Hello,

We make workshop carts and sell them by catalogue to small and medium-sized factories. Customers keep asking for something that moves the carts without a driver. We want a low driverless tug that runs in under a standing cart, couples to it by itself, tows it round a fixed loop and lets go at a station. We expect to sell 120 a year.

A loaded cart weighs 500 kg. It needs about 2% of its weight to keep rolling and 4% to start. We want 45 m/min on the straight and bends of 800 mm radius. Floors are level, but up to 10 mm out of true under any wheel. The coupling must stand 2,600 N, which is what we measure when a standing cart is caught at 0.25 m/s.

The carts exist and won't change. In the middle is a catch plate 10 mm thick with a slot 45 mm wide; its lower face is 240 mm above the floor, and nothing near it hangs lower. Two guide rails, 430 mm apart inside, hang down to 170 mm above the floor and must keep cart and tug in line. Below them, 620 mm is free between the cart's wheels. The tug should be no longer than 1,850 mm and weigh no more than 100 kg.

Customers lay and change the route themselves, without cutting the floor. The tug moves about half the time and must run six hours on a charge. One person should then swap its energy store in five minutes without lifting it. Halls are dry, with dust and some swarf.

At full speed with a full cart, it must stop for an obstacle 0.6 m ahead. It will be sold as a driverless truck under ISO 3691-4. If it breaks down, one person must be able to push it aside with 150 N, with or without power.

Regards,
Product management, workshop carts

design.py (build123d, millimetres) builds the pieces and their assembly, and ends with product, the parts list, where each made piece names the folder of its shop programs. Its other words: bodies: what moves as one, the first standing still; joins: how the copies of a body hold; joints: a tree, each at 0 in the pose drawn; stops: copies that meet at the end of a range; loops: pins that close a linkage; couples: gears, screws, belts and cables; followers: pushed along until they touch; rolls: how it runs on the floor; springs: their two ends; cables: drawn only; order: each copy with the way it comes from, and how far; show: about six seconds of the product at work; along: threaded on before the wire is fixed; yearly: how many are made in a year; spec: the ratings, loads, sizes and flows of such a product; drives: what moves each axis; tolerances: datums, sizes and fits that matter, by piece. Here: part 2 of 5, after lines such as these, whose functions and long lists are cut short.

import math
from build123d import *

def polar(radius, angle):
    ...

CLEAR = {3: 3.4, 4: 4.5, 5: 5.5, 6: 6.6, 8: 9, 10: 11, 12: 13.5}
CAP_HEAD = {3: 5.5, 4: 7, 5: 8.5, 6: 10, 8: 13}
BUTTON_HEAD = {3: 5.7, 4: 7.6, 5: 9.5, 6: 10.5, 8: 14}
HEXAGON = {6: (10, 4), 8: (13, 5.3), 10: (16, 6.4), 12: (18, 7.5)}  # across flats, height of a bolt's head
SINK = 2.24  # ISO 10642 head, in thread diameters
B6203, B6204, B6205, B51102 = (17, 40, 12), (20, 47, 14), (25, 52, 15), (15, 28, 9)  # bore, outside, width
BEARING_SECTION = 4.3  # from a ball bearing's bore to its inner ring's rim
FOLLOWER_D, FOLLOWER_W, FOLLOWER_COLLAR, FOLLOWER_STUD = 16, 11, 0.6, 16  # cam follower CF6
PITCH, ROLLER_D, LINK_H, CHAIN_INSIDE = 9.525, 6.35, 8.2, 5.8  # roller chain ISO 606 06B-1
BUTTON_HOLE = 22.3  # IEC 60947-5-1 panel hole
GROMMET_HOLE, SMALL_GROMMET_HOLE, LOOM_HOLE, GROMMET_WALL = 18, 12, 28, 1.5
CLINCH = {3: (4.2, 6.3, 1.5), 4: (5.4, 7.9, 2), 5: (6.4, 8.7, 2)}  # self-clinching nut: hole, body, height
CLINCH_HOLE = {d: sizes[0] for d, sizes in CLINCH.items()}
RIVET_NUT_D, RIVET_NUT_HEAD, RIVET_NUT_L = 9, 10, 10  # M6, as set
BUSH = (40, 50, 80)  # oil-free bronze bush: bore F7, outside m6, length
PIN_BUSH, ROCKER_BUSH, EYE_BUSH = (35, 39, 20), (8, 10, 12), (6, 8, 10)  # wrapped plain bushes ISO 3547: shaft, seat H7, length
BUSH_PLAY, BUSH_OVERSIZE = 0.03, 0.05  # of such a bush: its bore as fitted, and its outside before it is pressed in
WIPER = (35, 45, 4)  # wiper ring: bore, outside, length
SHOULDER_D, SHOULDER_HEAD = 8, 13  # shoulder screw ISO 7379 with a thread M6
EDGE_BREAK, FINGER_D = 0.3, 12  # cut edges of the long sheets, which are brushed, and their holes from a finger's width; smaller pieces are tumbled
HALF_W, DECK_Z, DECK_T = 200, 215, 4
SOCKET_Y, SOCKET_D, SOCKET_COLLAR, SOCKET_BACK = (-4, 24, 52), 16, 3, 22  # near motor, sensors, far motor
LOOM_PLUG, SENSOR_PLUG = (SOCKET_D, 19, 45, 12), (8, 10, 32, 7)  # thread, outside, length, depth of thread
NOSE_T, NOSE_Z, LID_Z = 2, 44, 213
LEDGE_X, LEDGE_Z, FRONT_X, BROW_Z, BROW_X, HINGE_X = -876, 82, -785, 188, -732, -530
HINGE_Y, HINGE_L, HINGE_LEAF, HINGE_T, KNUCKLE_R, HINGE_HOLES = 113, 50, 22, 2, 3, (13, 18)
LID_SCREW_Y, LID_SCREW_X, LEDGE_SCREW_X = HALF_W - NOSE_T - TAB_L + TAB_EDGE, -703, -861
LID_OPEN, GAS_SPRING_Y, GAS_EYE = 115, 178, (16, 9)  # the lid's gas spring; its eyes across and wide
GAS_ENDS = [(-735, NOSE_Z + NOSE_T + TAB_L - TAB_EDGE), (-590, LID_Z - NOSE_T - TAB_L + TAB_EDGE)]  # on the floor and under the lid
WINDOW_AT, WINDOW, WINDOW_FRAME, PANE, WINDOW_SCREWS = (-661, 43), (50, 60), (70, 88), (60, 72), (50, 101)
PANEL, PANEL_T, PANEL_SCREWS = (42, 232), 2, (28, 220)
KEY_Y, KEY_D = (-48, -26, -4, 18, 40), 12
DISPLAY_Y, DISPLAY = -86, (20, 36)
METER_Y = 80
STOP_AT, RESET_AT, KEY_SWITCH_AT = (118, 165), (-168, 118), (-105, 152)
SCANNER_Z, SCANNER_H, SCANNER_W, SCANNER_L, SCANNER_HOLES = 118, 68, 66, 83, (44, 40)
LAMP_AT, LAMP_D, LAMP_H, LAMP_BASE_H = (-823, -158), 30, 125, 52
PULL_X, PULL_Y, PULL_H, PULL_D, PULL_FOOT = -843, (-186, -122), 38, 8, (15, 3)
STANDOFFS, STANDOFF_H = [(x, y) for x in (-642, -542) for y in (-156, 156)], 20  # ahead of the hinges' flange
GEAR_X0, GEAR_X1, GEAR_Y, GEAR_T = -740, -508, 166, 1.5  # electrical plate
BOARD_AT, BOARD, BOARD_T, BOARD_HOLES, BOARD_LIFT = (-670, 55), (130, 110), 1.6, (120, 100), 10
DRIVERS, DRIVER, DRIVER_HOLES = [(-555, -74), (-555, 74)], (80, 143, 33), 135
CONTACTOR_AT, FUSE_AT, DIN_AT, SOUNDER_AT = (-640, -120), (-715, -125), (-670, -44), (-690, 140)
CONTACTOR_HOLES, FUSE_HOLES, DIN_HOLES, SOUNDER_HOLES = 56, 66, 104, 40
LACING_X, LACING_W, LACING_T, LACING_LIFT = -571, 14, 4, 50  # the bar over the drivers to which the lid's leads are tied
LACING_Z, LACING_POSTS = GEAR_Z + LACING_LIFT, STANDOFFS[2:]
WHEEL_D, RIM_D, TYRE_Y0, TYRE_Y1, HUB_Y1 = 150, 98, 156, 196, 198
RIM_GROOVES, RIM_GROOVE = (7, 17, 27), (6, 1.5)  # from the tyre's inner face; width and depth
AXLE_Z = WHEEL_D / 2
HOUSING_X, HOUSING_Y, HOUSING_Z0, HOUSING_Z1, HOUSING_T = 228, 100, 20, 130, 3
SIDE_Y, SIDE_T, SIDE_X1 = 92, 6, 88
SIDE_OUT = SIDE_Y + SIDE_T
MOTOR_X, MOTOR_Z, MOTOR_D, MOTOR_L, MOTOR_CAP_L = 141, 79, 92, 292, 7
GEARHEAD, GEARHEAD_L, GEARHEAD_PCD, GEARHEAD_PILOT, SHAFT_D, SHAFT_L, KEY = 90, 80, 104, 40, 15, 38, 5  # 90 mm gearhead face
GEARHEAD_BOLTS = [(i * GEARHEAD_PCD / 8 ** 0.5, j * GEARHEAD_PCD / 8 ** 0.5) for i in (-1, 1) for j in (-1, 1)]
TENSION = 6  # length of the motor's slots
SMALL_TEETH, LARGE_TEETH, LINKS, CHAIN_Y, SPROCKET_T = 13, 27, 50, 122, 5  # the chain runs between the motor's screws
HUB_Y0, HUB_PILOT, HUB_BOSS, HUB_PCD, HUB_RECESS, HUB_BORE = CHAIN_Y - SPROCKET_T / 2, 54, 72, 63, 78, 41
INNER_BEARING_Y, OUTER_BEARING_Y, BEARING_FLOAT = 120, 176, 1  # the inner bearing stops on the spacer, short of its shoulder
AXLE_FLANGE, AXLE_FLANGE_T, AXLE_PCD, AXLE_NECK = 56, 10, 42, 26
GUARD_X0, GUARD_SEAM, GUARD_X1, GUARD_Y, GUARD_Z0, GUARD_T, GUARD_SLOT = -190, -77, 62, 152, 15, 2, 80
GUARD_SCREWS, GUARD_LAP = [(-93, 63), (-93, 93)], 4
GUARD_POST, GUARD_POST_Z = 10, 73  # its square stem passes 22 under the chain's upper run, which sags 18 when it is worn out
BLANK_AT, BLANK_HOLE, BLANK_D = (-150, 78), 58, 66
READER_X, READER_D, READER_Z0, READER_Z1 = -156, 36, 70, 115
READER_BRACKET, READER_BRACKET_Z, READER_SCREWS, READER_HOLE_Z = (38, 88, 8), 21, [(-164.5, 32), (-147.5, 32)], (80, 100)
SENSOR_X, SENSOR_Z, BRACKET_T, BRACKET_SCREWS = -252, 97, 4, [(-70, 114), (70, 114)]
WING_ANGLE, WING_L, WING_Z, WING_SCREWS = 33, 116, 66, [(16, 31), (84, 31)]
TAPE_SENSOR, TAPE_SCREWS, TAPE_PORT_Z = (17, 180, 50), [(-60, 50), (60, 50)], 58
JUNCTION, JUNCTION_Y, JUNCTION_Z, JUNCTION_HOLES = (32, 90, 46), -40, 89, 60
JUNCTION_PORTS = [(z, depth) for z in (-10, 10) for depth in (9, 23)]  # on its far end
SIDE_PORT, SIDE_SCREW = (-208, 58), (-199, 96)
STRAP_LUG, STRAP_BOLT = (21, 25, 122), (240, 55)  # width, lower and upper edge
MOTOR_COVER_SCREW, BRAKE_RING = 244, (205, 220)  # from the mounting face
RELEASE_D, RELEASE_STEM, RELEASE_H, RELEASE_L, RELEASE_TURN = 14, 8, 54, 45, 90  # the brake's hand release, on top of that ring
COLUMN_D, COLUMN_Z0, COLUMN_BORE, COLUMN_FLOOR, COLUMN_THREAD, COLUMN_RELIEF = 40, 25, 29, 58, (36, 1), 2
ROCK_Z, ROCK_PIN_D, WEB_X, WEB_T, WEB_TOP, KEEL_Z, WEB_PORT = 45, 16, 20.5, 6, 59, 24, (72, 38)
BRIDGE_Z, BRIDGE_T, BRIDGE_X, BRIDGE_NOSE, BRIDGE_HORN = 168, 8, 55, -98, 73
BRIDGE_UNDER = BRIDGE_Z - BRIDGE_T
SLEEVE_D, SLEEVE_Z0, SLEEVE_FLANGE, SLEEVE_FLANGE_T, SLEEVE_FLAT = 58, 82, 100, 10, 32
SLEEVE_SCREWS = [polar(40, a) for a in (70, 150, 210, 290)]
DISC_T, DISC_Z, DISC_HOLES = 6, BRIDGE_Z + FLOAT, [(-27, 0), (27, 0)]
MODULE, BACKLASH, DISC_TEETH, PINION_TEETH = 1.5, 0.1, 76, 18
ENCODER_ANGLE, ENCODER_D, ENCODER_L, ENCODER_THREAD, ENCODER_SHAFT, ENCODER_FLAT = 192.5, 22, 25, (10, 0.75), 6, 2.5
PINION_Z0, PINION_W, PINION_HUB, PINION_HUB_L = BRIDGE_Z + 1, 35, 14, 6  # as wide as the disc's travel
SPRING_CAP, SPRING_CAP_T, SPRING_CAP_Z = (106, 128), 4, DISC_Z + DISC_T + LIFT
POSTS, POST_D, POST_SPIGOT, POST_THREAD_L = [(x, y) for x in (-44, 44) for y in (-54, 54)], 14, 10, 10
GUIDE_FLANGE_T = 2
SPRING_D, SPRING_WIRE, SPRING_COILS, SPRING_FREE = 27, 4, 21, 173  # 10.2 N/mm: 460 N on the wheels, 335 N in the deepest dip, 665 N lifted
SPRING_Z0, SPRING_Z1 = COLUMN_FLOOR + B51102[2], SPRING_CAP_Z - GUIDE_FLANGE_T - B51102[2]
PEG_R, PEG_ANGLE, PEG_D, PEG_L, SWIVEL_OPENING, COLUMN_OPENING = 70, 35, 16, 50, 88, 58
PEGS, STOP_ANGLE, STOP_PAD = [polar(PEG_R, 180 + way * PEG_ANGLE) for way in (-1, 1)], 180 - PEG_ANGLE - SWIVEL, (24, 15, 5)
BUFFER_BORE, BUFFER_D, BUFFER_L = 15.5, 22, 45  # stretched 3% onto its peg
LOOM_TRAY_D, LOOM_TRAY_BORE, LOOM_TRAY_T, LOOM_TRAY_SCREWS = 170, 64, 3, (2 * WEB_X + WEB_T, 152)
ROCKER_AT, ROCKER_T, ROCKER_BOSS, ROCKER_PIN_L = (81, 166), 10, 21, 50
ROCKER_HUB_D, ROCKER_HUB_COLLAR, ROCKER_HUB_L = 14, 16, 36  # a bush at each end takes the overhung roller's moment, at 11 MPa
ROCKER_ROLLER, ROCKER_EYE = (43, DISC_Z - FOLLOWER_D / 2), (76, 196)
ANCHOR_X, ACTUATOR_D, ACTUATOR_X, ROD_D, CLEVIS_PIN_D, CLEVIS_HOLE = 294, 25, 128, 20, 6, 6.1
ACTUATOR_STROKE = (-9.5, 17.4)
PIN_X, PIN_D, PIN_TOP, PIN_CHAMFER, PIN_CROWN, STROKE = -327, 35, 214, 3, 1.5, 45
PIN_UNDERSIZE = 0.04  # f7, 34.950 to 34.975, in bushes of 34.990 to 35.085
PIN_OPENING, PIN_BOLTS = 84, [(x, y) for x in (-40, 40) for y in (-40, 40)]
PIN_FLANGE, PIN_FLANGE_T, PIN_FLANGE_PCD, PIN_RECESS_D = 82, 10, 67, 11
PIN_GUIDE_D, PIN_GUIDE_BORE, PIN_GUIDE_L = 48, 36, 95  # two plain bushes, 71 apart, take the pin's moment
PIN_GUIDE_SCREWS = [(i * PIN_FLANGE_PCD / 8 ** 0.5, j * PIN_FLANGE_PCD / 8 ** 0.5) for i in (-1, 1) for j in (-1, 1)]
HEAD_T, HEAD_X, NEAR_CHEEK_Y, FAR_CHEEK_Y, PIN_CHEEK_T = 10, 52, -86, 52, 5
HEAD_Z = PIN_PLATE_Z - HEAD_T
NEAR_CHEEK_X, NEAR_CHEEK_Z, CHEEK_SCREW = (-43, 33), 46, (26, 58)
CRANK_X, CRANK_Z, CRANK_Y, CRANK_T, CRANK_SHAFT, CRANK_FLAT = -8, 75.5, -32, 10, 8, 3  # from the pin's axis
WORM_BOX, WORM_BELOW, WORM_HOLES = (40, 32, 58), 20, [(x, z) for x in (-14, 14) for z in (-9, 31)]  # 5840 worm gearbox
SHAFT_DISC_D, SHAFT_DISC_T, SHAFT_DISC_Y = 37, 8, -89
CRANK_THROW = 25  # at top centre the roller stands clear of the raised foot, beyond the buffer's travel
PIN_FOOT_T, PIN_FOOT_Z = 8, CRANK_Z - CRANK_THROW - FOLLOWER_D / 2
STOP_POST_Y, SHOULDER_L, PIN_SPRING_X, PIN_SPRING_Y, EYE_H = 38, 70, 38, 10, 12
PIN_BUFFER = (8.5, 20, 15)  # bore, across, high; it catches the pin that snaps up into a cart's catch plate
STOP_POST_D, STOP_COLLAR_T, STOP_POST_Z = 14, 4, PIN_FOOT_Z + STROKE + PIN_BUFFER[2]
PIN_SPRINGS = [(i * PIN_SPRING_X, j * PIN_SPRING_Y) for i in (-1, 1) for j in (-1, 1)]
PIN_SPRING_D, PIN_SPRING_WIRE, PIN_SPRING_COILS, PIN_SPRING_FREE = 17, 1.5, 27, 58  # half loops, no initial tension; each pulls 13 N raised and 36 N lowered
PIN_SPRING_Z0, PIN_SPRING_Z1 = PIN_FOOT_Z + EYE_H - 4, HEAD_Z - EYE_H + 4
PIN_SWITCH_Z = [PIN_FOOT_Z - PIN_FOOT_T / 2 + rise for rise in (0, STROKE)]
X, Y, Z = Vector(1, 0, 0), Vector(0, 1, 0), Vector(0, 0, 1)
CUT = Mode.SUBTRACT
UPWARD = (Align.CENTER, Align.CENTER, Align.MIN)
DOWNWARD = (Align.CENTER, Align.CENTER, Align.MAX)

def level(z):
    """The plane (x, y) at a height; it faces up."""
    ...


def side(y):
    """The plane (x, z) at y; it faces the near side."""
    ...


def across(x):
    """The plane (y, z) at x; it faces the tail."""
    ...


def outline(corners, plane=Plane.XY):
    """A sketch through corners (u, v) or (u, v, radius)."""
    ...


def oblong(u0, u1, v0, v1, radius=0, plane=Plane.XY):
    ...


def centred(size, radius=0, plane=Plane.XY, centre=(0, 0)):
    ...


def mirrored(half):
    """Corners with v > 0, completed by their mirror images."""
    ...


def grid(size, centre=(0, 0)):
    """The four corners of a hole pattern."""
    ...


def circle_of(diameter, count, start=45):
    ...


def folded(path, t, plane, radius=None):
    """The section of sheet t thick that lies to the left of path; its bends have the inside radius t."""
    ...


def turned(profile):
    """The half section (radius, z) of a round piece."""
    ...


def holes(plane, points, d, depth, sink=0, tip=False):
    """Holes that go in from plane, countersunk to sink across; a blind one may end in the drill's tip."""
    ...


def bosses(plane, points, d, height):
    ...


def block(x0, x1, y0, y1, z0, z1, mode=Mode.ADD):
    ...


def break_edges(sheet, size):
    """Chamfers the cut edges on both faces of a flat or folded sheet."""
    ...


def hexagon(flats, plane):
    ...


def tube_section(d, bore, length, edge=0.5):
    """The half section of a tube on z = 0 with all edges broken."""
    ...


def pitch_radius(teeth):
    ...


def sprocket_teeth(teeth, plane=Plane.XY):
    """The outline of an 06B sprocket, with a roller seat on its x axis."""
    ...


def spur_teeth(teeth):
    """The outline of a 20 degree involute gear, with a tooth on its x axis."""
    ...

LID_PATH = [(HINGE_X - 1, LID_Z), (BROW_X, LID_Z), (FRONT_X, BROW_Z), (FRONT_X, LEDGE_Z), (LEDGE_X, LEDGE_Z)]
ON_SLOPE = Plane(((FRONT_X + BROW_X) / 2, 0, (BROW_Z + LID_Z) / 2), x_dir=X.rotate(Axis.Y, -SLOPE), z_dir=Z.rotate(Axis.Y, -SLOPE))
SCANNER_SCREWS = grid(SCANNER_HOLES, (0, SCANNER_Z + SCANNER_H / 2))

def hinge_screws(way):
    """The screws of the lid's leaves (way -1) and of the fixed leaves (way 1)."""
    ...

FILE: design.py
def make_lid(edge=EDGE_BREAK):
    """Top, slope, front and ledge of the nose in one piece."""
    t, top, ledge = NOSE_T, level(LID_Z), level(LEDGE_Z)
    with BuildPart() as lid:
        extrude(folded(LID_PATH, t, side(0)), HALF_W, both=True)
        extrude(centred(PANE, 3, top, WINDOW_AT), -t, mode=CUT)
        holes(top, grid(WINDOW_SCREWS, WINDOW_AT), CLINCH_HOLE[3], t)
        holes(top, hinge_screws(-1), CLINCH_HOLE[4], t)
        holes(top, [(LID_SCREW_X, -LID_SCREW_Y), (LID_SCREW_X, LID_SCREW_Y)], CLEAR[6], t)
        extrude(centred((28, PANEL[1] - 22), 2, ON_SLOPE), -t, mode=CUT)
        holes(ON_SLOPE, grid(PANEL_SCREWS), CLINCH_HOLE[3], t)
        holes(across(FRONT_X + t), [STOP_AT, RESET_AT, KEY_SWITCH_AT], BUTTON_HOLE, t)
        holes(across(FRONT_X + t), SCANNER_SCREWS, CLEAR[4], t)
        holes(across(FRONT_X + t), [(0, SCANNER_Z + SCANNER_H / 2)], 12, t)
        holes(ledge, [(LEDGE_SCREW_X, -LID_SCREW_Y), (LEDGE_SCREW_X, LID_SCREW_Y)], CLEAR[6], t)
        holes(ledge, [(PULL_X, y) for y in PULL_Y], CLEAR[4], t)
        holes(ledge, [LAMP_AT], BUTTON_HOLE, t)
        break_edges(lid, edge)
    return lid.part


def make_window_frame():
    with BuildPart() as frame:
        extrude(centred(WINDOW_FRAME, 2), NOSE_T)
        for x in (-WINDOW_SCREWS[0] / 2, WINDOW_SCREWS[0] / 2):
            extrude(centred((10, WINDOW_SCREWS[1] + 10), 4, centre=(x, 0)), NOSE_T)
        extrude(centred(WINDOW, 1.5), NOSE_T, mode=CUT)
        holes(level(NOSE_T), grid(WINDOW_SCREWS), CLEAR[3], NOSE_T)
    return frame.part


def make_window_pane():
    with BuildPart() as pane:
        extrude(centred((PANE[0] - 1, PANE[1] - 1), 3), -NOSE_T)
    return pane.part


def make_control_panel():
    with BuildPart() as panel:
        extrude(centred(PANEL, 2), PANEL_T)
        holes(level(PANEL_T), grid(PANEL_SCREWS), CLEAR[3], PANEL_T)
        holes(level(PANEL_T), [(0, y) for y in KEY_Y], KEY_D + 0.2, PANEL_T)
        for y in (DISPLAY_Y, METER_Y):
            extrude(centred(DISPLAY, centre=(0, y)), PANEL_T, mode=CUT)
    return panel.part


def pair(centre, apart, along_x=False):
    """Two screws about a centre."""
    return [(centre[0] + way * apart / 2 * along_x, centre[1] + way * apart / 2 * (not along_x)) for way in (-1, 1)]


GEAR_SCREWS = [*(p for c in DRIVERS for p in pair(c, DRIVER_HOLES)), *pair(CONTACTOR_AT, CONTACTOR_HOLES, True), *pair(FUSE_AT, FUSE_HOLES),
    *pair(SOUNDER_AT, SOUNDER_HOLES, True)]
DIN_SCREWS = pair(DIN_AT, DIN_HOLES, True)


def make_electrical_plate():
    """Takes self-clinching nuts and standoffs."""
    with BuildPart() as plate:
        extrude(oblong(GEAR_X0, GEAR_X1, -GEAR_Y, GEAR_Y, 6), -GEAR_T)
        holes(level(0), STANDOFFS, CLEAR[5], GEAR_T)
        holes(level(0), GEAR_SCREWS + DIN_SCREWS, CLINCH_HOLE[4], GEAR_T)
        holes(level(0), grid(BOARD_HOLES, BOARD_AT), CLINCH_HOLE[3], GEAR_T)
    return plate.part


def make_lacing_bar(edge=EDGE_BREAK):
    """Its two arms reach back to the electrical plate's rear standoffs"""
    (x, y), r = LACING_POSTS[1], LACING_W / 2
    with BuildPart() as bar:
        extrude(outline(mirrored([(LACING_X - r, y + r, 10), (x + r, y + r, 5), (x + r, y - r, 5), (LACING_X + r, y - r, 6)])), LACING_T)
        holes(level(LACING_T), LACING_POSTS, CLEAR[5], LACING_T)
        break_edges(bar, edge)
    return bar.part


def make_control_board():
    with BuildPart() as board:
        extrude(centred(BOARD), BOARD_T)
        holes(level(BOARD_T), grid(BOARD_HOLES), 3.2, BOARD_T)
    return board.part


# ================================================================ drive unit
def make_drive_housing(edge=EDGE_BREAK):
    """Top and both ends of the drive unit. The ends of the opening in its top stop the swivel."""
    t, top, apex = HOUSING_T, level(HOUSING_Z1), Vector(BUFFER_D / 2 / math.sin(math.radians(STOP_ANGLE)), 0)
    ends = [apex + polar(2 * SWIVEL_OPENING, way * STOP_ANGLE) for way in (-1, 1)]
    with BuildPart() as housing:
        extrude(folded([(HOUSING_X, HOUSING_Z0), (HOUSING_X, HOUSING_Z1), (-HOUSING_X, HOUSING_Z1), (-HOUSING_X, HOUSING_Z0)], t, side(0)), HOUSING_Y, both=True)
        with BuildSketch(top):
            Circle(SWIVEL_OPENING)
            Polygon(apex, *ends, align=None, mode=CUT)
            Circle(COLUMN_OPENING)
        extrude(amount=-t, mode=CUT)
        for way in (-1, 1):  # vents over the motors
            extrude(centred((56, 110), 12, top, (way * MOTOR_X, 0)), -t, mode=CUT)
        extrude(outline([(-14, 32, 6), (84, 32, 8), (84, 114, 8), (12, 114, 8), (12, 58, 4), (-14, 58, 6)], across(HOUSING_X)), -t, mode=CUT)
        holes(across(t - HOUSING_X), BRACKET_SCREWS, CLINCH_HOLE[5], t)
        holes(across(t - HOUSING_X), [(0, TAPE_PORT_Z)], SMALL_GROMMET_HOLE, t)
        holes(across(HOUSING_X), pair((JUNCTION_Y, JUNCTION_Z), JUNCTION_HOLES, True), CLEAR[4], t)
        break_edges(housing, edge)
    return housing.part


def make_side_plate(edge=EDGE_BREAK):
    """Carries one gearmotor and one stub axle. The near plate; the far one is the same, turned about the swivel axis."""
    x0, z1, face = HOUSING_T - HOUSING_X, HOUSING_Z1 - HOUSING_T, side(-SIDE_OUT)
    with BuildPart() as plate:
        extrude(outline([(x0, HOUSING_Z0), (SIDE_X1, HOUSING_Z0, 10), (SIDE_X1, z1), (x0, z1, 5)], face), -SIDE_T)
        with BuildSketch(face), Locations((-MOTOR_X, MOTOR_Z)):
            SlotCenterToCenter(TENSION, GEARHEAD_PILOT + 0.5)
            with Locations(*GEARHEAD_BOLTS):
                SlotCenterToCenter(TENSION, CLEAR[8])
        extrude(amount=-SIDE_T, mode=CUT)
        for way in (-1, 1):  # windows
            extrude(centred((30, 66), 12, face, (way * 56, AXLE_Z)), -SIDE_T, mode=CUT)
        holes(face, [(0, AXLE_Z)], B6204[0], SIDE_T)
        holes(face, [(x, AXLE_Z + z) for x, z in circle_of(AXLE_PCD, 4)] + [SIDE_SCREW], 6, SIDE_T)
        extrude(centred((GUARD_POST + 0.4,) * 2, 0, face, (GUARD_SCREWS[0][0], GUARD_POST_Z)), -SIDE_T, mode=CUT)
        holes(face, [SIDE_PORT], SMALL_GROMMET_HOLE, SIDE_T)
        break_edges(plate, edge)
    return plate.part


def make_guard_post():
    """Its stem reaches through the chain's loop; its head, outside the chain, takes the screws of both guards. Origin on the side plate"""
    r, end, head = GUARD_POST / 2, GUARD_Y - 2 * GUARD_T - SIDE_OUT, 10
    low, high = (z - GUARD_POST_Z for x, z in GUARD_SCREWS)
    half = lambda way, tip: [(1 - SIDE_T, way * r), (0, way * r), (0, way * 11), (14, way * r, 5), (end - head, way * r, 3), (end - head, tip, 2), (end, tip, 2)]
    with BuildPart() as post:
        extrude(outline(half(1, high + 7) + half(-1, low - 7)[::-1]), r, both=True)
        holes(across(end), [(low, 0), (high, 0)], 5, head + 3)
    return post.part


def make_strap_lug():
    """Takes the bolt of a bonding lead."""
    width, z0, z1 = STRAP_LUG
    with BuildPart() as lug:
        extrude(outline([(HOUSING_X, z0), (HOUSING_X + width, z0, 5), (HOUSING_X + width, 70, 10), (HOUSING_X + 8, z1, 3), (HOUSING_X, z1)]), -HOUSING_T)
        holes(level(0), [STRAP_BOLT], CLEAR[6], HOUSING_T)
    return lug.part


def make_pivot_web():
    """Origin on the rocking pin."""
    with BuildPart() as web:
        extrude(oblong(-SIDE_Y, SIDE_Y, KEEL_Z - ROCK_Z, WEB_TOP - ROCK_Z), WEB_T / 2, both=True)
        holes(level(WEB_T / 2), [(0, 0)], ROCK_PIN_D, WEB_T, sink=ROCK_PIN_D + 1)
        holes(level(WEB_T / 2), [(WEB_PORT[0], WEB_PORT[1] - ROCK_Z)], GROMMET_HOLE, WEB_T)
        holes(Plane((0, WEB_TOP - ROCK_Z, 0), x_dir=X, z_dir=Y), pair((0, 0), LOOM_TRAY_SCREWS[1], True), 3, 9, tip=True)
    return web.part


def make_stop_pad():
    """Broadens the housing's edge where it meets a buffer."""
    with BuildPart() as pad:
        extrude(centred(STOP_PAD[:2], 1), STOP_PAD[2] / 2, both=True)
    return pad.part


def make_loom_tray():
    """The loom's coils slide on it; their inner ends leave through the two slots."""
    with BuildPart() as tray:
        with BuildSketch():
            Circle(LOOM_TRAY_D / 2)
            Circle(LOOM_TRAY_BORE / 2, mode=CUT)
            for way in (-1, 1):
                SlotCenterPoint((way * 42, way * -17), (way * 54, way * -4), 22, mode=CUT)
        extrude(amount=LOOM_TRAY_T)
        holes(level(LOOM_TRAY_T), grid(LOOM_TRAY_SCREWS), CLEAR[3], LOOM_TRAY_T, sink=3 * SINK)
    return tray.part


def make_keel():
    """Closes the webs from below; the column's foot meets it at the ends of the rocking."""
    with BuildPart() as keel:
        extrude(centred((2 * (WEB_X + WEB_T + 7), 2 * SIDE_Y)), -4)
    return keel.part


def make_stub_axle():
    """z = 0 on the side plate. Seats for two 6204 bearings."""
    seat, neck, flange = B6204[0] / 2, AXLE_NECK / 2, AXLE_FLANGE / 2
    shoulder, end, spigot = INNER_BEARING_Y - SIDE_OUT, OUTER_BEARING_Y + B6204[2] - SIDE_OUT - 0.3, seat - 0.015
    with BuildPart() as axle:
        revolve(turned([(0, -5.5), (spigot - 0.5, -5.5), (spigot, -5), (spigot, 0), (flange, 0), (flange, AXLE_FLANGE_T), (neck, AXLE_FLANGE_T, 1.5),
                        (neck, shoulder), (seat, shoulder), (seat, end - 1), (seat - 1, end), (0, end)]))
        holes(level(AXLE_FLANGE_T), circle_of(AXLE_PCD, 4), CLEAR[6], AXLE_FLANGE_T)
        holes(level(end), [(0, 0)], 8, 22, tip=True)
    return axle.part


def make_bearing_spacer():
    with BuildPart() as spacer:
        revolve(tube_section(AXLE_NECK, B6204[0] + 0.5, OUTER_BEARING_Y - INNER_BEARING_Y - B6204[2], 0.3))
    return spacer.part


def rim_section(z0):
    """The grooves that key the tyre to the rim, from its inner face at z0 outward."""
    rim, (width, depth) = RIM_D / 2, RIM_GROOVE
    return [corner for z in RIM_GROOVES for corner in ((rim, z0 + z), (rim - depth, z0 + z), (rim - depth, z0 + z + width), (rim, z0 + z + width))]


def make_wheel_hub():
    """z = 0 at its inner end. N7 seats for two 6204 bearings, and a pilot for the chain wheel."""
    z = lambda y: y - HUB_Y0
    seat, pilot, boss, rim, recess = B6204[1] / 2 - 0.01, HUB_PILOT / 2 - 0.02, HUB_BOSS / 2, RIM_D / 2, HUB_RECESS / 2
    inner, outer, floor, end = z(INNER_BEARING_Y + B6204[2] + BEARING_FLOAT), z(OUTER_BEARING_Y), z(OUTER_BEARING_Y + B6204[2]), z(HUB_Y1)
    with BuildPart() as hub:
        revolve(turned([(seat + 0.5, 0), (pilot - 0.5, 0), (pilot, 0.5), (pilot, SPROCKET_T), (boss, SPROCKET_T), (boss, z(TYRE_Y0)), (rim, z(TYRE_Y0)),
                        *rim_section(z(TYRE_Y0)), (rim, end - 1), (rim - 1, end), (recess + 2, end), (recess - 4, floor), (seat + 0.5, floor), (seat, floor - 0.5),
                        (seat, outer), (HUB_BORE / 2, outer), (HUB_BORE / 2, inner), (seat, inner), (seat, 0.5)]))
        holes(Plane((0, 0, SPROCKET_T), x_dir=X, z_dir=-Z), circle_of(HUB_PCD, 6, 0), 4, 13, tip=True)
    return hub.part


def make_tyre():
    """z = 0 at its inner face. Polyurethane rubber of 90 Shore A, cured in a mould on the blasted, primed and grooved rim."""
    width, rim, tread = TYRE_Y1 - TYRE_Y0, RIM_D / 2, WHEEL_D / 2
    with BuildPart() as tyre:
        revolve(turned([(rim, 0), (tread, 2, 3), (tread, width - 2, 3), (rim, width), *reversed(rim_section(0))]))
    return tyre.part


def make_chain_wheel():
    with BuildPart() as wheel:
        extrude(sprocket_teeth(LARGE_TEETH), SPROCKET_T)
        holes(level(SPROCKET_T), [(0, 0)], HUB_PILOT, SPROCKET_T)
        holes(level(SPROCKET_T), circle_of(HUB_PCD, 6, 0), CLEAR[4], SPROCKET_T)
    return wheel.part


def make_chain_guard():
    """Covers the motor's sprocket and screws, and comes off with the wheel in place. The far guards are the near ones, turned about the swivel axis."""
    t, face, top = GUARD_T, side(-GUARD_Y), HOUSING_Z1 + GUARD_T
    with BuildPart() as guard:
        extrude(folded([(GUARD_X0, -HOUSING_Y - 1), (GUARD_X0, -GUARD_Y), (GUARD_SEAM, -GUARD_Y)], t, level(GUARD_Z0)), top - 2 * t - GUARD_Z0)
        extrude(folded([(GUARD_LAP - HOUSING_Y, top), (-GUARD_Y, top), (-GUARD_Y, top - 10)], t, across(GUARD_X0 + 2 * t)), GUARD_SEAM - GUARD_X0 - 2 * t)
        holes(face, [BLANK_AT], BLANK_HOLE, t)
        holes(face, GUARD_SCREWS, CLEAR[5], t)
        holes(face, READER_SCREWS, CLINCH_HOLE[4], t)
    return guard.part


def make_wheel_guard():
    """Covers the chain wheel behind the tyre, and comes off with it. Its tongue lies under the chain guard's screws."""
    t, y, x0, top = GUARD_T, GUARD_T - GUARD_Y, GUARD_SEAM + 1, HOUSING_Z1 + GUARD_T
    (x, low), (_, high) = GUARD_SCREWS
    with BuildPart() as guard:
        extrude(folded([(x0, y), (GUARD_X1, y), (GUARD_X1, -HOUSING_Y - 1)], t, level(GUARD_Z0)), top - 2 * t - GUARD_Z0)
        extrude(folded([(GUARD_LAP - HOUSING_Y, top), (y, top), (y, top - 10)], t, across(x0)), GUARD_X1 - x0 - 2 * t)
        extrude(outline([(x - 8, low - 8, 4), (x0, low - 8), (x0, high + 8), (x - 8, high + 8, 4)], side(y)), -t)
        with BuildSketch(side(y)), Locations((0, AXLE_Z)):
            Circle(GUARD_SLOT / 2)
            Rectangle(GUARD_SLOT, AXLE_Z, align=(Align.CENTER, Align.MAX))
        extrude(amount=-t, mode=CUT)
        holes(side(y), GUARD_SCREWS, CLEAR[5], t)
    return guard.part


def make_reader_bracket():
    """Non-magnetic; origin at the middle of its lower edge, on the guard. It stands clear of the blanking cap."""
    width, height, t = READER_BRACKET
    with BuildPart() as bracket:
        extrude(oblong(-width / 2, width / 2, 0, height, 3), t)
        block(-width, width, 22, height, 0, 2, CUT)
        holes(level(t), [(x - READER_X, z - READER_BRACKET_Z) for x, z in READER_SCREWS], CLEAR[4], t)
        holes(Plane((0, 0, 2), x_dir=-X, z_dir=-Z), [(0, z - READER_BRACKET_Z) for z in READER_HOLE_Z], CLEAR[4], t, sink=4 * SINK)
    return bracket.part


WING_ROOT, WING_WAY = Vector(SENSOR_X, -HOUSING_Y - 3), (-Y).rotate(Axis.Z, WING_ANGLE)
ON_WING = Plane(WING_ROOT, x_dir=WING_WAY, z_dir=WING_WAY.cross(Z))


def make_sensor_bracket():
    """Aluminium, so that it leaves the tape's field alone. The slanted wing carries the marker sensor."""
    t, foot, tip = BRACKET_T, -HOUSING_X - BRACKET_T, WING_ROOT + WING_WAY * WING_L
    with BuildPart() as bracket:
        extrude(folded([(foot, HOUSING_Z1 - 6), (foot, SENSOR_Z), (SENSOR_X, SENSOR_Z), (SENSOR_X, HOUSING_Z0)], t, side(0)), HOUSING_Y - 3, both=True)
        extrude(folded([(SENSOR_X, 0), (WING_ROOT.X, WING_ROOT.Y), (tip.X, tip.Y)], t, level(HOUSING_Z0)), WING_Z - HOUSING_Z0)
        extrude(oblong(14, WING_L - 7, 41, WING_Z - 7, 2, ON_WING), -t, mode=CUT)
        holes(ON_WING, WING_SCREWS, CLEAR[4], t)
        holes(across(-HOUSING_X), BRACKET_SCREWS, CLEAR[5], t)
        holes(across(SENSOR_X + t), TAPE_SCREWS, CLEAR[4], t)
    return bracket.part


# ================================================================ swivel, suspension and lift
def make_column():
    """Turns and slides in the bush, and holds the spring; z = 0 at its foot."""
    r, bore, (thread, pitch) = COLUMN_D / 2 - 0.025, COLUMN_BORE / 2, COLUMN_THREAD
    shoulder, floor = DISC_Z - COLUMN_Z0, COLUMN_FLOOR - COLUMN_Z0
    top, root = shoulder + DISC_T, thread / 2 - 0.75 * pitch
    with BuildPart() as column:
        revolve(turned([(0, 0), (r - 0.5, 0), (r, 0.5), (r, shoulder - 0.5), (r - 0.5, shoulder), (root, shoulder), (root, shoulder + COLUMN_RELIEF),
                        (thread / 2, shoulder + COLUMN_RELIEF), (thread / 2, top - 0.6), (thread / 2 - 0.6, top), (bore + 0.5, top), (bore, top - 0.5), (bore, floor), (0, floor)]))
        holes(across(r), [(0, ROCK_Z - COLUMN_Z0)], ROCK_PIN_D, COLUMN_D)
    return column.part


def headed_pin(d, grip, head, groove, clip):
    """The half section of a pin that runs from under its head, at z = 0, to a groove for an E-clip (DIN 6799)."""
    r, end = d / 2 - 0.02, grip + clip + 2.5
    return turned([(0, -3), (head / 2 - 0.5, -3), (head / 2, -2.5), (head / 2, 0), (r, 0), (r, grip), (groove / 2, grip), (groove / 2, grip + clip),
        (r, grip + clip), (r, end - 0.8), (r - 0.8, end), (0, end)])


ROCK_PIN = (ROCK_PIN_D, 2 * (WEB_X + WEB_T) + 0.5, 20, 12, 1.35)
CLEVIS_PIN = (CLEVIS_PIN_D, ROD_D + 0.5, 10, 5, 0.75)


def make_rocking_pin():
    with BuildPart() as pin:
        revolve(headed_pin(*ROCK_PIN))
    return pin.part


def make_clevis_pin():
    with BuildPart() as pin:
        revolve(headed_pin(*CLEVIS_PIN))
    return pin.part

def make_pivot_sleeve():
    """z = 0 on the flange's upper face. Its bore is 0.02 tight on the bush; the flat makes room for the rocker."""
    r, bore, flange, low = SLEEVE_D / 2, BUSH[1] / 2 - 0.01, SLEEVE_FLANGE / 2, SLEEVE_Z0 - BRIDGE_UNDER
    with BuildPart() as sleeve:
        revolve(turned([(bore, low), (r - 0.5, low), (r, low + 0.5), (r, -SLEEVE_FLANGE_T, 1), (flange, -SLEEVE_FLANGE_T), (flange, 0), (r, 0), (r, BRIDGE_T - 1),
        (r - 1, BRIDGE_T),
                        (bore + 0.5, BRIDGE_T), (bore, BRIDGE_T - 0.5)]))
        block(SLEEVE_FLAT, flange, -flange, flange, -SLEEVE_FLANGE_T, 0, CUT)
        holes(level(0), SLEEVE_SCREWS, CLEAR[6], SLEEVE_FLANGE_T)
    return sleeve.part


def make_lift_disc():
    """Hardened, as the track of the lift's roller; its teeth turn the swivel's sensor. It screws onto the column; two holes take a pin spanner."""
    with BuildPart() as disc:
        extrude(spur_teeth(DISC_TEETH), DISC_T)
        for face in (level(DISC_T), Plane((0, 0, 0), z_dir=-Z)):
            holes(face, [(0, 0)], COLUMN_THREAD[0], DISC_T, sink=COLUMN_THREAD[0] + 0.6)
        holes(level(DISC_T), DISC_HOLES, 6, DISC_T)
    return disc.part


def make_sensor_pinion():
    """The lift disc slides along its teeth; a set screw bears on the flat of the sensor's shaft."""
    top = PINION_W + PINION_HUB_L
    with BuildPart() as pinion:
        extrude(spur_teeth(PINION_TEETH), PINION_W)
        bosses(level(PINION_W), [(0, 0)], PINION_HUB, PINION_HUB_L)
        holes(level(top), [(0, 0)], ENCODER_SHAFT, top)
        holes(Plane((0, PINION_HUB / 2, top - PINION_HUB_L / 2), z_dir=Y), [(0, 0)], 3, PINION_HUB / 2)
    return pinion.part


def make_spring():
    with BuildPart() as spring:
        Cylinder(SPRING_D / 2, SPRING_Z1 - SPRING_Z0, align=UPWARD)
        Cylinder(SPRING_D / 2 - SPRING_WIRE, SPRING_Z1 - SPRING_Z0, align=UPWARD, mode=CUT)
    return spring.part


def make_spring_guide():
    """Centres the upper thrust bearing under the cap; z = 0 on the cap."""
    stem, flange, t = B51102[0] / 2 - 0.1, B51102[1] / 2, GUIDE_FLANGE_T
    with BuildPart() as guide:
        revolve(turned([(0, -25), (stem - 1, -25), (stem, -24), (stem, -t), (flange, -t), (flange, 0), (5, 0), (5, 3), (4.5, 3.5), (0, 3.5)]))
    return guide.part


def make_spring_cap():
    with BuildPart() as cap:
        extrude(centred(SPRING_CAP, 9), SPRING_CAP_T)
        holes(level(SPRING_CAP_T), [(0, 0)], 10.3, SPRING_CAP_T)
        holes(level(SPRING_CAP_T), POSTS, CLEAR[5], SPRING_CAP_T, sink=5 * SINK)
    return cap.part


def make_cap_post():
    """z = 0 on the bridge. Tapped at the top and clear below: the cap's screws bite before the spring is touched, and take up its whole preload."""
    r, spigot, top, low = POST_D / 2, POST_SPIGOT / 2, SPRING_CAP_Z - BRIDGE_Z, 2 - BRIDGE_T
    with BuildPart() as post:
        revolve(turned([(0, low), (spigot - 0.5, low), (spigot, low + 0.5), (spigot, 0), (r, 0), (r, top - 0.5), (r - 0.5, top), (0, top)]))
        holes(Plane((0, 0, low), z_dir=-Z), [(0, 0)], CLEAR[5], top - low - POST_THREAD_L, tip=True)
        holes(level(top), [(0, 0)], 5, POST_THREAD_L)
    return post.part


def make_stop_peg():
    """Hangs from the bridge and carries a rubber buffer of the swivel; z = 0 at its lower end."""
    r, head = PEG_D / 2, PEG_L - BUFFER_L
    with BuildPart() as peg:
        revolve(turned([(0, 0), (r + 1.5, 0), (r + 2, 0.5), (r + 2, head), (r, head), (r, PEG_L - 0.5), (r - 0.5, PEG_L), (0, PEG_L)]))
        holes(level(PEG_L), [(0, 0)], 8, 18, tip=True)
    return peg.part


def make_rocker():
    """Origin on its pivot. One arm takes the actuator, the other the roller; their root is set low, to pass under the lift disc's rim."""
    root, roller, eye = Vector(-1, -4), *(Vector(p) - Vector(ROCKER_AT) for p in (ROCKER_ROLLER, ROCKER_EYE))
    with BuildPart() as rocker:
        with BuildSketch() as sketch:
            Circle(ROCKER_BOSS / 2)
            for end in (roller, eye):
                SlotCenterPoint((root + end) / 2, end, 13)
            fillet(sketch.vertices().sort_by_distance((roller + eye) / 5)[0], 2)
        extrude(amount=ROCKER_T / 2, both=True)
        holes(level(ROCKER_T / 2), [(0, 0)], ROCKER_HUB_D, ROCKER_T)
        holes(level(ROCKER_T / 2), [roller], 6, ROCKER_T)
        holes(level(ROCKER_T / 2), [eye], EYE_BUSH[1], ROCKER_T, sink=EYE_BUSH[1] + 0.8)
    return rocker.part


def make_rocker_hub():
    """Welded into the rocker, up to its collar, and reamed for two bushes; z = 0 in the rocker's middle."""
    r, collar, bore, end, face = ROCKER_HUB_D / 2 - 0.03, ROCKER_HUB_COLLAR / 2, ROCKER_BUSH[1] / 2, ROCKER_HUB_L / 2, ROCKER_T / 2
    with BuildPart() as hub:
        revolve(turned([(bore + 0.4, -end), (r - 0.5, -end), (r, 0.5 - end), (r, face), (collar, face), (collar, end - 0.5), (collar - 0.5, end),
                        (bore + 0.4, end), (bore, end - 0.4), (bore, 0.4 - end)]))
    return hub.part


# ================================================================ tow pin
def make_pin_head():
    """Origin on the pin's axis, in its upper face."""
    with BuildPart() as head:
        extrude(outline([(-HEAD_X, NEAR_CHEEK_Y - 6, 6), (HEAD_X - 12, NEAR_CHEEK_Y - 6, 6), (HEAD_X, -55, 6), (HEAD_X, FAR_CHEEK_Y + 10, 8),
            (-HEAD_X, FAR_CHEEK_Y + 10, 8)]), -HEAD_T)
        holes(level(0), [(0, 0)], PIN_GUIDE_D + 0.4, HEAD_T)
        holes(level(0), PIN_BOLTS, 8, HEAD_T)
        holes(level(0), PIN_GUIDE_SCREWS, 6, HEAD_T)
        holes(level(0), PIN_SPRINGS, 5, HEAD_T)
        holes(level(0), [(0, STOP_POST_Y)], CLEAR[6], HEAD_T, sink=6 * SINK)
    return head.part


def make_motor_cheek():
    (x0, x1), face = NEAR_CHEEK_X, level(PIN_CHEEK_T)
    with BuildPart() as cheek:
        extrude(outline([(x0, NEAR_CHEEK_Z, 24), (x1, NEAR_CHEEK_Z, 4), (x1, HEAD_Z), (x0, HEAD_Z)]), PIN_CHEEK_T)
        holes(face, [(CRANK_X, CRANK_Z)], CRANK_SHAFT + 6, PIN_CHEEK_T)
        holes(face, [(CRANK_X + x, CRANK_Z + z) for x, z in WORM_HOLES], CLEAR[4], PIN_CHEEK_T)
        holes(face, [CHEEK_SCREW], 5, PIN_CHEEK_T)
    return cheek.part


def make_switch_cheek():
    with BuildPart() as cheek:
        extrude(outline([(-15, PIN_SWITCH_Z[0] - 11, 6), (15, PIN_SWITCH_Z[0] - 11, 6), (15, HEAD_Z), (-15, HEAD_Z)]), PIN_CHEEK_T)
        holes(level(PIN_CHEEK_T), [(0, z) for z in PIN_SWITCH_Z], 8, PIN_CHEEK_T)
    return cheek.part


def make_pin_guide():
    """z = 0 under its flange. H7 seats for a plain bush at each end, and for the wiper in its mouth."""
    r, bore, flange, seat, mouth = PIN_GUIDE_D / 2, PIN_GUIDE_BORE / 2, PIN_FLANGE / 2, PIN_BUSH[1] / 2, WIPER[1] / 2 - 0.05
    top, low = PIN_FLANGE_T, PIN_FLANGE_T - PIN_GUIDE_L
    floor = top - WIPER[2]
    with BuildPart() as guide:
        revolve(turned([(seat + 0.5, low), (r - 0.5, low), (r, low + 0.5), (r, 0), (flange, 0), (flange, top - 0.5), (flange - 0.5, top), (mouth + 0.3, top), (mouth, top - 0.3),
                        (mouth, floor), (seat + 0.5, floor), (seat, floor - 0.5), (seat, floor - PIN_BUSH[2]), (bore, floor - PIN_BUSH[2]), (bore, low + PIN_BUSH[2]),
                        (seat, low + PIN_BUSH[2]), (seat, low + 0.5)]))
        holes(level(top), PIN_GUIDE_SCREWS, CLEAR[6], top)
        holes(level(top), PIN_GUIDE_SCREWS, PIN_RECESS_D, 6, sink=PIN_RECESS_D + 2 * EDGE_BREAK)
    return guide.part


def make_tow_pin():
    """Cut from hardened 35 mm shafting and ground to f7; z = 0 on the foot plate."""
    r, length = (PIN_D - PIN_UNDERSIZE) / 2, PIN_TOP - PIN_FOOT_Z
    edge = length - PIN_CROWN
    with BuildPart() as pin:
        revolve(turned([(0, 0), (r - 1, 0), (r, 1), (r, edge - PIN_CHAMFER), (r - PIN_CHAMFER, edge), (r / 2 - 1, length, 55), (0, length)]))
        holes(Plane((0, 0, 0), z_dir=-Z), [(0, 0)], 8, 20, tip=True)
    return pin.part


def make_pin_foot():
    """The crank's roller runs on its near edge; z = 0 in its upper face."""
    x, y = PIN_SPRING_X + 6, PIN_SPRING_Y + 6
    with BuildPart() as foot:
        extrude(outline([(-x, CRANK_Y + 1, 4), (x - 16, CRANK_Y + 1, 4), (x, -y, 5), (x, y, 5), (12, FAR_CHEEK_Y - 3, 4), (-12, FAR_CHEEK_Y - 3, 4), (-x, y, 5)]), -PIN_FOOT_T)
        holes(Plane((0, 0, -PIN_FOOT_T), z_dir=-Z), [(0, 0)], CLEAR[8], PIN_FOOT_T, sink=8 * SINK)
        holes(level(0), [(0, STOP_POST_Y)], 8.6, PIN_FOOT_T)
        holes(level(0), PIN_SPRINGS, 5, PIN_FOOT_T)
    return foot.part


def make_stop_post():
    """The raised pin's buffer meets the collar at its lower end, which takes the shoulder screw that guides the foot."""
    r, collar, length = STOP_POST_D / 2, PIN_BUFFER[1] / 2, HEAD_Z - STOP_POST_Z
    with BuildPart() as post:
        revolve(turned([(0, 0), (collar - 0.5, 0), (collar, 0.5), (collar, STOP_COLLAR_T - 0.5), (collar - 0.5, STOP_COLLAR_T), (r, STOP_COLLAR_T, 1),
                        (r, length - 0.5), (r - 0.5, length), (0, length)]))
        holes(level(length), [(0, 0)], 6, 16, tip=True)
        holes(Plane((0, 0, 0), z_dir=-Z), [(0, 0)], 6, 16, tip=True)
    return post.part


def make_pin_spring():
    with BuildPart() as spring:
        Cylinder(PIN_SPRING_D / 2, PIN_SPRING_Z1 - PIN_SPRING_Z0, align=UPWARD)
        Cylinder(PIN_SPRING_D / 2 - PIN_SPRING_WIRE, PIN_SPRING_Z1 - PIN_SPRING_Z0, align=UPWARD, mode=CUT)
    return spring.part


def make_crank():
    """A set screw bears on the flat of the motor's shaft."""
    boss = 11
    with BuildPart() as crank:
        extrude(outline([(-boss, boss, 4), (-boss, -6, 10), (-7, -CRANK_THROW - 7.5, 6), (7, -CRANK_THROW - 7.5, 6), (boss, -6, 10), (boss, boss, 4)]), CRANK_T)
        holes(level(CRANK_T), [(0, 0)], CRANK_SHAFT, CRANK_T)
        holes(level(CRANK_T), [(0, -CRANK_THROW)], 6, CRANK_T)
        holes(Plane((0, boss, CRANK_T / 2), z_dir=Y), [(0, 0)], 5, boss)
    return crank.part


def make_shaft_disc():
    """On the outer end of the pin motor's shaft; its set screw shows where the crank stands."""
    with BuildPart() as disc:
        revolve(tube_section(SHAFT_DISC_D, CRANK_SHAFT, SHAFT_DISC_T))
        holes(Plane((0, SHAFT_DISC_D / 2, SHAFT_DISC_T / 2), z_dir=Y), [(0, 0)], 4, SHAFT_DISC_D / 2)
    return disc.part


# ================================================================ standard parts
def cap_screw(d, length):
    """ISO 4762"""
    with BuildPart() as screw:
        Cylinder(CAP_HEAD[d] / 2, d, align=UPWARD)
        Cylinder(d / 2, length, align=DOWNWARD)
        extrude(hexagon(0.78 * d, level(d)), -0.55 * d, mode=CUT)
    return screw.part


def button_screw(d, length):
    """ISO 7380"""
    r, height = BUTTON_HEAD[d] / 2, 0.55 * d
    with BuildPart() as screw:
        revolve(turned([(0, -length), (d / 2, -length), (d / 2, 0), (r, 0), (r, 0.2 * height), (0.8 * r, 0.65 * height), (0.45 * r, height), (0, height)]))
        extrude(hexagon(0.6 * d, level(height)), -0.35 * d, mode=CUT)
    return screw.part


def sunk_screw(d, length):
    """ISO 10642"""
    r = SINK * d / 2
    with BuildPart() as screw:
        revolve(turned([(0, -length), (d / 2, -length), (d / 2, d / 2 - r), (r, 0), (0, 0)]))
        extrude(hexagon(0.62 * d, level(0)), -0.4 * d, mode=CUT)
    return screw.part


def bolt(d, length):
    """ISO 4017"""
    with BuildPart() as screw:
        extrude(hexagon(HEXAGON[d][0], level(0)), HEXAGON[d][1])
        Cylinder(d / 2, length, align=DOWNWARD)
    return screw.part


def set_screw(d, length):
    """ISO 4026"""
    with BuildPart() as screw:
        Cylinder(d / 2, length, align=DOWNWARD)
        extrude(hexagon(d / 2, level(0)), -d / 2, mode=CUT)
    return screw.part


def nut(d, flats, height):
    with BuildPart() as part:
        extrude(hexagon(flats, level(0)), height)
        holes(level(height), [(0, 0)], d, height)
    return part.part


def ring(bore, outside, height):
    """A washer, a bearing's ring or a sleeve, standing on z = 0."""
    with BuildPart() as part:
        Cylinder(outside / 2, height, align=UPWARD)
        Cylinder(bore / 2, height, align=UPWARD, mode=CUT)
    return part.part


def bearing_rings(bore, outside, width, section=BEARING_SECTION):
    return ring(bore, bore + 2 * section, width), ring(bore + 2 * section + 0.2, outside, width)


def wrapped_bush(shaft, seat, length):
    """ISO 3547"""
    with BuildPart() as bush:
        revolve(tube_section(seat + BUSH_OVERSIZE, shaft + BUSH_PLAY, length, 0.3))
    return bush.part


def e_clip(groove, outside, t):
    """DIN 6799"""
    with BuildPart() as clip:
        Cylinder(outside / 2, t, align=UPWARD)
        Cylinder(groove / 2, t, align=UPWARD, mode=CUT)
        block(0, outside, -0.42 * groove, 0.42 * groove, 0, t, CUT)
    return clip.part


def clinch_nut(d):
    hole, body, height = CLINCH[d]
    with BuildPart() as part:
        revolve(turned([(d / 2, -0.9), (hole / 2, -0.9), (hole / 2, 0), (body / 2, 0), (body / 2, height), (d / 2, height)]))
    return part.part


def rivet_nut():
    """M6, with a small countersunk head at z = 0; the bulge under the wall is left out"""
    r, head = RIVET_NUT_D / 2, RIVET_NUT_HEAD / 2
    with BuildPart() as part:
        revolve(turned([(3, 0), (3, -RIVET_NUT_L), (r, -RIVET_NUT_L), (r, r - head), (head, 0)]))
    return part.part


def make_lid_screw():
    """ISO 7380-2 M6 x 8, with a collar."""
    with BuildPart() as screw:
        revolve(turned([(0, -8), (3, -8), (3, 0), (6.8, 0), (6.8, 1.2), (5, 1.2), (4, 2.4), (2.5, 3.3), (0, 3.3)]))
        extrude(hexagon(4, level(3.3)), -2.1, mode=CUT)
    return screw.part


def cable_bush(hole, wall):
    r, bore = hole / 2, hole / 2 - 1
    with BuildPart() as part:
        revolve(turned([(bore, 1.5), (r + 1.5, 1.5), (r + 1.5, 0), (r, 0), (r, -wall), (bore, -wall)]))
    return part.part


def tie_base():
    with BuildPart() as base:
        extrude(centred((25, 25), 2), 2.5)
    return base.part


def rubber_buffer(d, height, stud):
    """With a stud M6, which points to -z."""
    with BuildPart() as buffer:
        revolve(turned([(0, -stud), (3, -stud), (3, 0), (d / 2, 0), (d / 2, height, 1), (0, height)]))
    return buffer.part


def hex_standoff(length):
    """M5, male below and female above."""
    with BuildPart() as part:
        extrude(hexagon(8, level(0)), length)
        Cylinder(2.5, 6, align=DOWNWARD)
        holes(level(length), [(0, 0)], 5, 12)
    return part.part


def grommet(hole, wall):
    r, bore = hole / 2, hole / 2 - GROMMET_WALL
    with BuildPart() as part:
        revolve(turned([(bore, 1.5), (r + 1.2, 1.5), (r + 1.2, 0), (r, 0), (r, -wall), (r + 1.2, -wall), (r + 1.2, -wall - 1), (bore, -wall - 1)]))
    return part.part


def rod(d, below, above=0):
    """The barrel of a threaded sensor."""
    with BuildPart() as part:
        revolve(turned([(0, -below), (d / 2, -below), (d / 2, above), (0, above)]))
    return part.part


def follower_stud():
    """z = 0 on the arm; the stud points to -z."""
    top = FOLLOWER_W + 2 * FOLLOWER_COLLAR
    with BuildPart() as stud:
        revolve(turned([(0, -FOLLOWER_STUD), (3, -FOLLOWER_STUD), (3, 0), (5.5, 0), (5.5, 0.5), (4, 0.5), (4, top - 0.5), (5.5, top - 0.5), (5.5, top), (0, top)]))
    return stud.part


def shoulder_screw(length):
    """ISO 7379; z = 0 at its shoulder."""
    r, head, top = SHOULDER_D / 2 - 0.01, SHOULDER_HEAD / 2, length + 5.5
    with BuildPart() as screw:
        revolve(turned([(0, -11), (3, -11), (3, 0), (r, 0), (r, length), (head, length), (head, top), (0, top)]))
        extrude(hexagon(4, level(top)), -3, mode=CUT)
    return screw.part


def spring_eye():
    with BuildPart() as eye:
        extrude(hexagon(7, level(0)), 3)
        Cylinder(2.5, 7, align=DOWNWARD)
        extrude(outline([(-4, 3), (4, 3), (4, EYE_H, 3), (-4, EYE_H, 3)], side(0)), 1.2, both=True)
        holes(side(-1.2), [(0, EYE_H - 4)], 3.5, 2.4)
    return eye.part


# ================================================================ bought units
ON_RELEASE = Plane((0, RELEASE_H, -sum(BRAKE_RING) / 2), x_dir=-X, z_dir=Y)


def make_gearmotor():
    """Gearhead, brushless motor and brake; z = 0 on the mounting face, the shaft points to +z."""
    front, back = BRAKE_RING
    with BuildPart() as motor:
        extrude(centred((GEARHEAD, GEARHEAD), 6), -GEARHEAD_L)
        bosses(level(0), [(0, 0)], GEARHEAD_PILOT, 4)
        revolve(turned([(0, -GEARHEAD_L), (44, -GEARHEAD_L), (44, -front), (MOTOR_D / 2, -front), (MOTOR_D / 2, -back), (45, -back), (45, MOTOR_CAP_L - MOTOR_L),
            (0, MOTOR_CAP_L - MOTOR_L)]))
        bosses(ON_RELEASE.offset(-12), [(0, 0)], RELEASE_D, 12)
        holes(ON_RELEASE, [(0, 0)], RELEASE_STEM + 0.06, 14)
        holes(level(4), [(0, 0)], SHAFT_D + 0.1, 44)
        holes(level(0), GEARHEAD_BOLTS, 8, 18)
    return motor.part


def make_brake_lever():
    """Turns the cam that lifts the brake's armature; z = 0 on the motor's boss."""
    with BuildPart() as lever:
        extrude(outline(mirrored([(-RELEASE_D / 2, RELEASE_D / 2, 6), (RELEASE_L, 4, 3)]), level(0.1)), 4)
        bosses(level(-13.9), [(0, 0)], RELEASE_STEM, 14)
    return lever.part


def make_motor_cap():
    with BuildPart() as cap:
        revolve(turned([(0, 0), (MOTOR_D / 2, 0), (MOTOR_D / 2, MOTOR_CAP_L, 3), (0, MOTOR_CAP_L)]))
    return cap.part


def make_cover_screw():
    """The head of the screw that holds the brake's cover; z = 0 on the cover."""
    with BuildPart() as screw:
        revolve(turned([(0, 0), (3.5, 0), (3.5, 0.5), (1.8, 1.6), (0, 1.6)]))
    return screw.part


def make_motor_shaft():
    """With its parallel key, DIN 6885."""
    with BuildPart() as shaft:
        revolve(turned([(0, -39.9), (SHAFT_D / 2, -39.9), (SHAFT_D / 2, SHAFT_L - 1), (SHAFT_D / 2 - 1, SHAFT_L), (0, SHAFT_L)]))
        block(-KEY / 2, KEY / 2, 0, SHAFT_D / 2 + 2, 10, SHAFT_L - 3)
    return shaft.part


SPROCKET_HUB, SPROCKET_HUB_L, SPROCKET_TURN = 28, 18, -12


def make_motor_sprocket():
    with BuildPart() as sprocket:
        extrude(sprocket_teeth(SMALL_TEETH, Plane.XY.rotated((0, 0, SPROCKET_TURN))), SPROCKET_T)
        Cylinder(SPROCKET_HUB / 2, SPROCKET_HUB_L, align=DOWNWARD)
        holes(level(SPROCKET_T), [(0, 0)], SHAFT_D + 0.02, SPROCKET_T + SPROCKET_HUB_L)
        block(-KEY / 2 - 0.01, KEY / 2 + 0.01, 0, SHAFT_D / 2 + 2.3, -SPROCKET_HUB_L, SPROCKET_T, CUT)
        holes(Plane((0, SPROCKET_HUB / 2, -SPROCKET_HUB_L / 2), z_dir=Y), [(0, 0)], 5, 9)
    return sprocket.part


def make_chain():
    """It runs round the chain wheel, at the origin, and the motor's sprocket."""
    small, (r0, r1) = Vector(-MOTOR_X, MOTOR_Z - AXLE_Z), (pitch_radius(LARGE_TEETH), pitch_radius(SMALL_TEETH))
    lean = math.degrees(math.acos((r0 - r1) / small.length))
    normals = [small.normalized().rotate(Axis.Z, way * lean) for way in (-1, 1)]
    large_seats = [X.rotate(Axis.Z, k * 360 / LARGE_TEETH) * r0 for k in range(-7, 8)]
    small_seats = [small + X.rotate(Axis.Z, SPROCKET_TURN + k * 360 / SMALL_TEETH) * r1 for k in range(4, 11)]
    span = (LINKS + 2 - len(large_seats + small_seats)) // 2
    runs = [a + (b - a) * k / span for a, b in ((large_seats[-1], small_seats[0]), (small_seats[-1], large_seats[0])) for k in range(1, span)]
    with BuildPart() as chain:
        with BuildSketch(level(CHAIN_INSIDE / 2), level(-CHAIN_INSIDE / 2 - 2.4)):
            for grow, mode in ((LINK_H / 2, Mode.ADD), (-LINK_H / 2, CUT)):
                with BuildLine():
                    big, little = [n * (r0 + grow) for n in normals], [small + n * (r1 + grow) for n in normals]
                    ThreePointArc(big[1], X * (r0 + grow), big[0])
                    Line(big[0], little[0])
                    ThreePointArc(little[0], small - X * (r1 + grow), little[1])
                    Line(little[1], big[1])
                make_face(mode=mode)
        extrude(amount=2.4, dir=Z)
        bosses(level(-CHAIN_INSIDE / 2), large_seats + small_seats + runs, ROLLER_D, CHAIN_INSIDE)
    return chain.part


def make_blanking_cap():
    r = BLANK_HOLE / 2
    with BuildPart() as cap:
        revolve(turned([(0, 1.6), (BLANK_D / 2, 1.6, 1), (BLANK_D / 2, 0), (r, 0), (r, -GUARD_T), (r + 0.6, -GUARD_T), (r - 1, -6), (r - 2.5, -6), (r - 2.5, 0), (0, 0)]))
    return cap.part


def make_tag_reader():
    """z = 0 on its back, y up from the floor."""
    with BuildPart() as reader:
        with Locations((0, (READER_Z0 + READER_Z1) / 2, READER_D / 2 - 1.5)):
            Cylinder(READER_D / 2, READER_Z1 - READER_Z0, rotation=(90, 0, 0))
        fillet(reader.edges().filter_by(GeomType.CIRCLE), 1.4)
        split(bisect_by=Plane.XY)
        holes(Plane((0, 0, 0), x_dir=-X, z_dir=-Z), [(0, z) for z in READER_HOLE_Z], 4, 9)
    return reader.part


def tapped_box(size, points, d=4, depth=9, radius=2):
    """A sensor or box that lies under z = 0, with tapped holes in that face."""
    with BuildPart() as box:
        extrude(centred(size[:2], radius), -size[2])
        holes(level(0), points, d, depth)
    return box.part


def make_actuator():
    """Origin on its rear pin; it points to -x. Its motor lies beside the tube, behind the tyres' sweep."""
    length, motor = ANCHOR_X - ACTUATOR_X, (-32, -4)
    with BuildPart() as case:
        bosses(across(-length), [(0, 0)], ACTUATOR_D, length - 34)
        extrude(oblong(-51, 14, -22, 13, 10, across(-34)), 20)
        bosses(across(-90), [motor], 34, 56)
        block(-14, 8, -ROD_D / 2, ROD_D / 2, -8, 8)
        block(-11, 8, -4.3, 4.3, -8, 8, CUT)
        holes(side(-ROD_D / 2), [(0, 0)], CLEVIS_HOLE, ROD_D)
        holes(Plane((-length, 0, 0), z_dir=-X), [(0, 0)], ROD_D + 0.1, 40 + ACTUATOR_STROKE[1])
    return case.part


def make_actuator_rod():
    """Origin on its pin."""
    with BuildPart() as part:
        bosses(across(20), [(0, 0)], ROD_D, ACTUATOR_X - ROCKER_EYE[0] + 18)
        block(-7, 20, -ROD_D / 2, ROD_D / 2, -7, 7)
        block(-7, 17, -ROCKER_T / 2 - 0.3, ROCKER_T / 2 + 0.3, -7, 7, CUT)
        holes(side(-ROD_D / 2), [(0, 0)], CLEVIS_HOLE, ROD_D)
    return part.part


def make_swivel_sensor():
    """z = 0 under the bridge, into which its bush screws."""
    r, bush = ENCODER_D / 2, ENCODER_THREAD[0] / 2
    with BuildPart() as sensor:
        revolve(turned([(0, -ENCODER_L), (r, -ENCODER_L, 1), (r, 0), (bush, 0), (bush, BRIDGE_T), (0, BRIDGE_T)]))
        holes(level(BRIDGE_T), [(0, 0)], ENCODER_SHAFT + 0.04, 20)
    return sensor.part


def make_sensor_shaft():
    """z = 0 under the bridge."""
    top = PINION_Z0 + PINION_W + PINION_HUB_L - BRIDGE_UNDER
    with BuildPart() as shaft:
        bosses(level(BRIDGE_T - 19.9), [(0, 0)], ENCODER_SHAFT - 0.02, top - BRIDGE_T + 19.9)
        block(-3, 3, ENCODER_FLAT, 3, top - 12, top, CUT)
    return shaft.part


def make_loom_socket():
    """z = 0 on the bracket; the plug's nut screws onto its front."""
    r, front = SOCKET_D / 2, SOCKET_COLLAR + LOOM_PLUG[3]
    with BuildPart() as socket:
        revolve(turned([(0, -SOCKET_BACK), (r, -SOCKET_BACK), (r, 0), (r + 2, 0), (r + 2, SOCKET_COLLAR), (r, SOCKET_COLLAR), (r, front), (0, front)]))
    return socket.part


def round_plug(thread, d, length, depth):
    """z = 0 on the face of its coupling nut."""
    r = d / 2
    with BuildPart() as plug:
        revolve(turned([(thread / 2, 0), (r, 0), (r, 0.7 * length), (0.6 * r, length), (0, length), (0, depth), (thread / 2, depth)]))
    return plug.part


def make_junction_box():
    """Lies under z = 0, with four sockets M8 on its +x end."""
    depth, length, height = JUNCTION
    with BuildPart() as box:
        extrude(centred((length, height), 8), -depth)
        holes(level(0), pair((0, 0), JUNCTION_HOLES, True), 4, 9)
        bosses(across(length / 2), [(z, -inward) for z, inward in JUNCTION_PORTS], SENSOR_PLUG[0], SENSOR_PLUG[3])
    return box.part


GAS_FOOT, GAS_HEAD = (Vector(x, GAS_SPRING_Y, z) for x, z in GAS_ENDS)
LID_PIVOT = Vector(HINGE_X, 0, LID_Z + KNUCKLE_R)
GAS_L = (GAS_HEAD - GAS_FOOT).length
GAS_STROKE = ((GAS_HEAD - LID_PIVOT).rotate(Axis.Y, LID_OPEN) + LID_PIVOT - GAS_FOOT).length - GAS_L
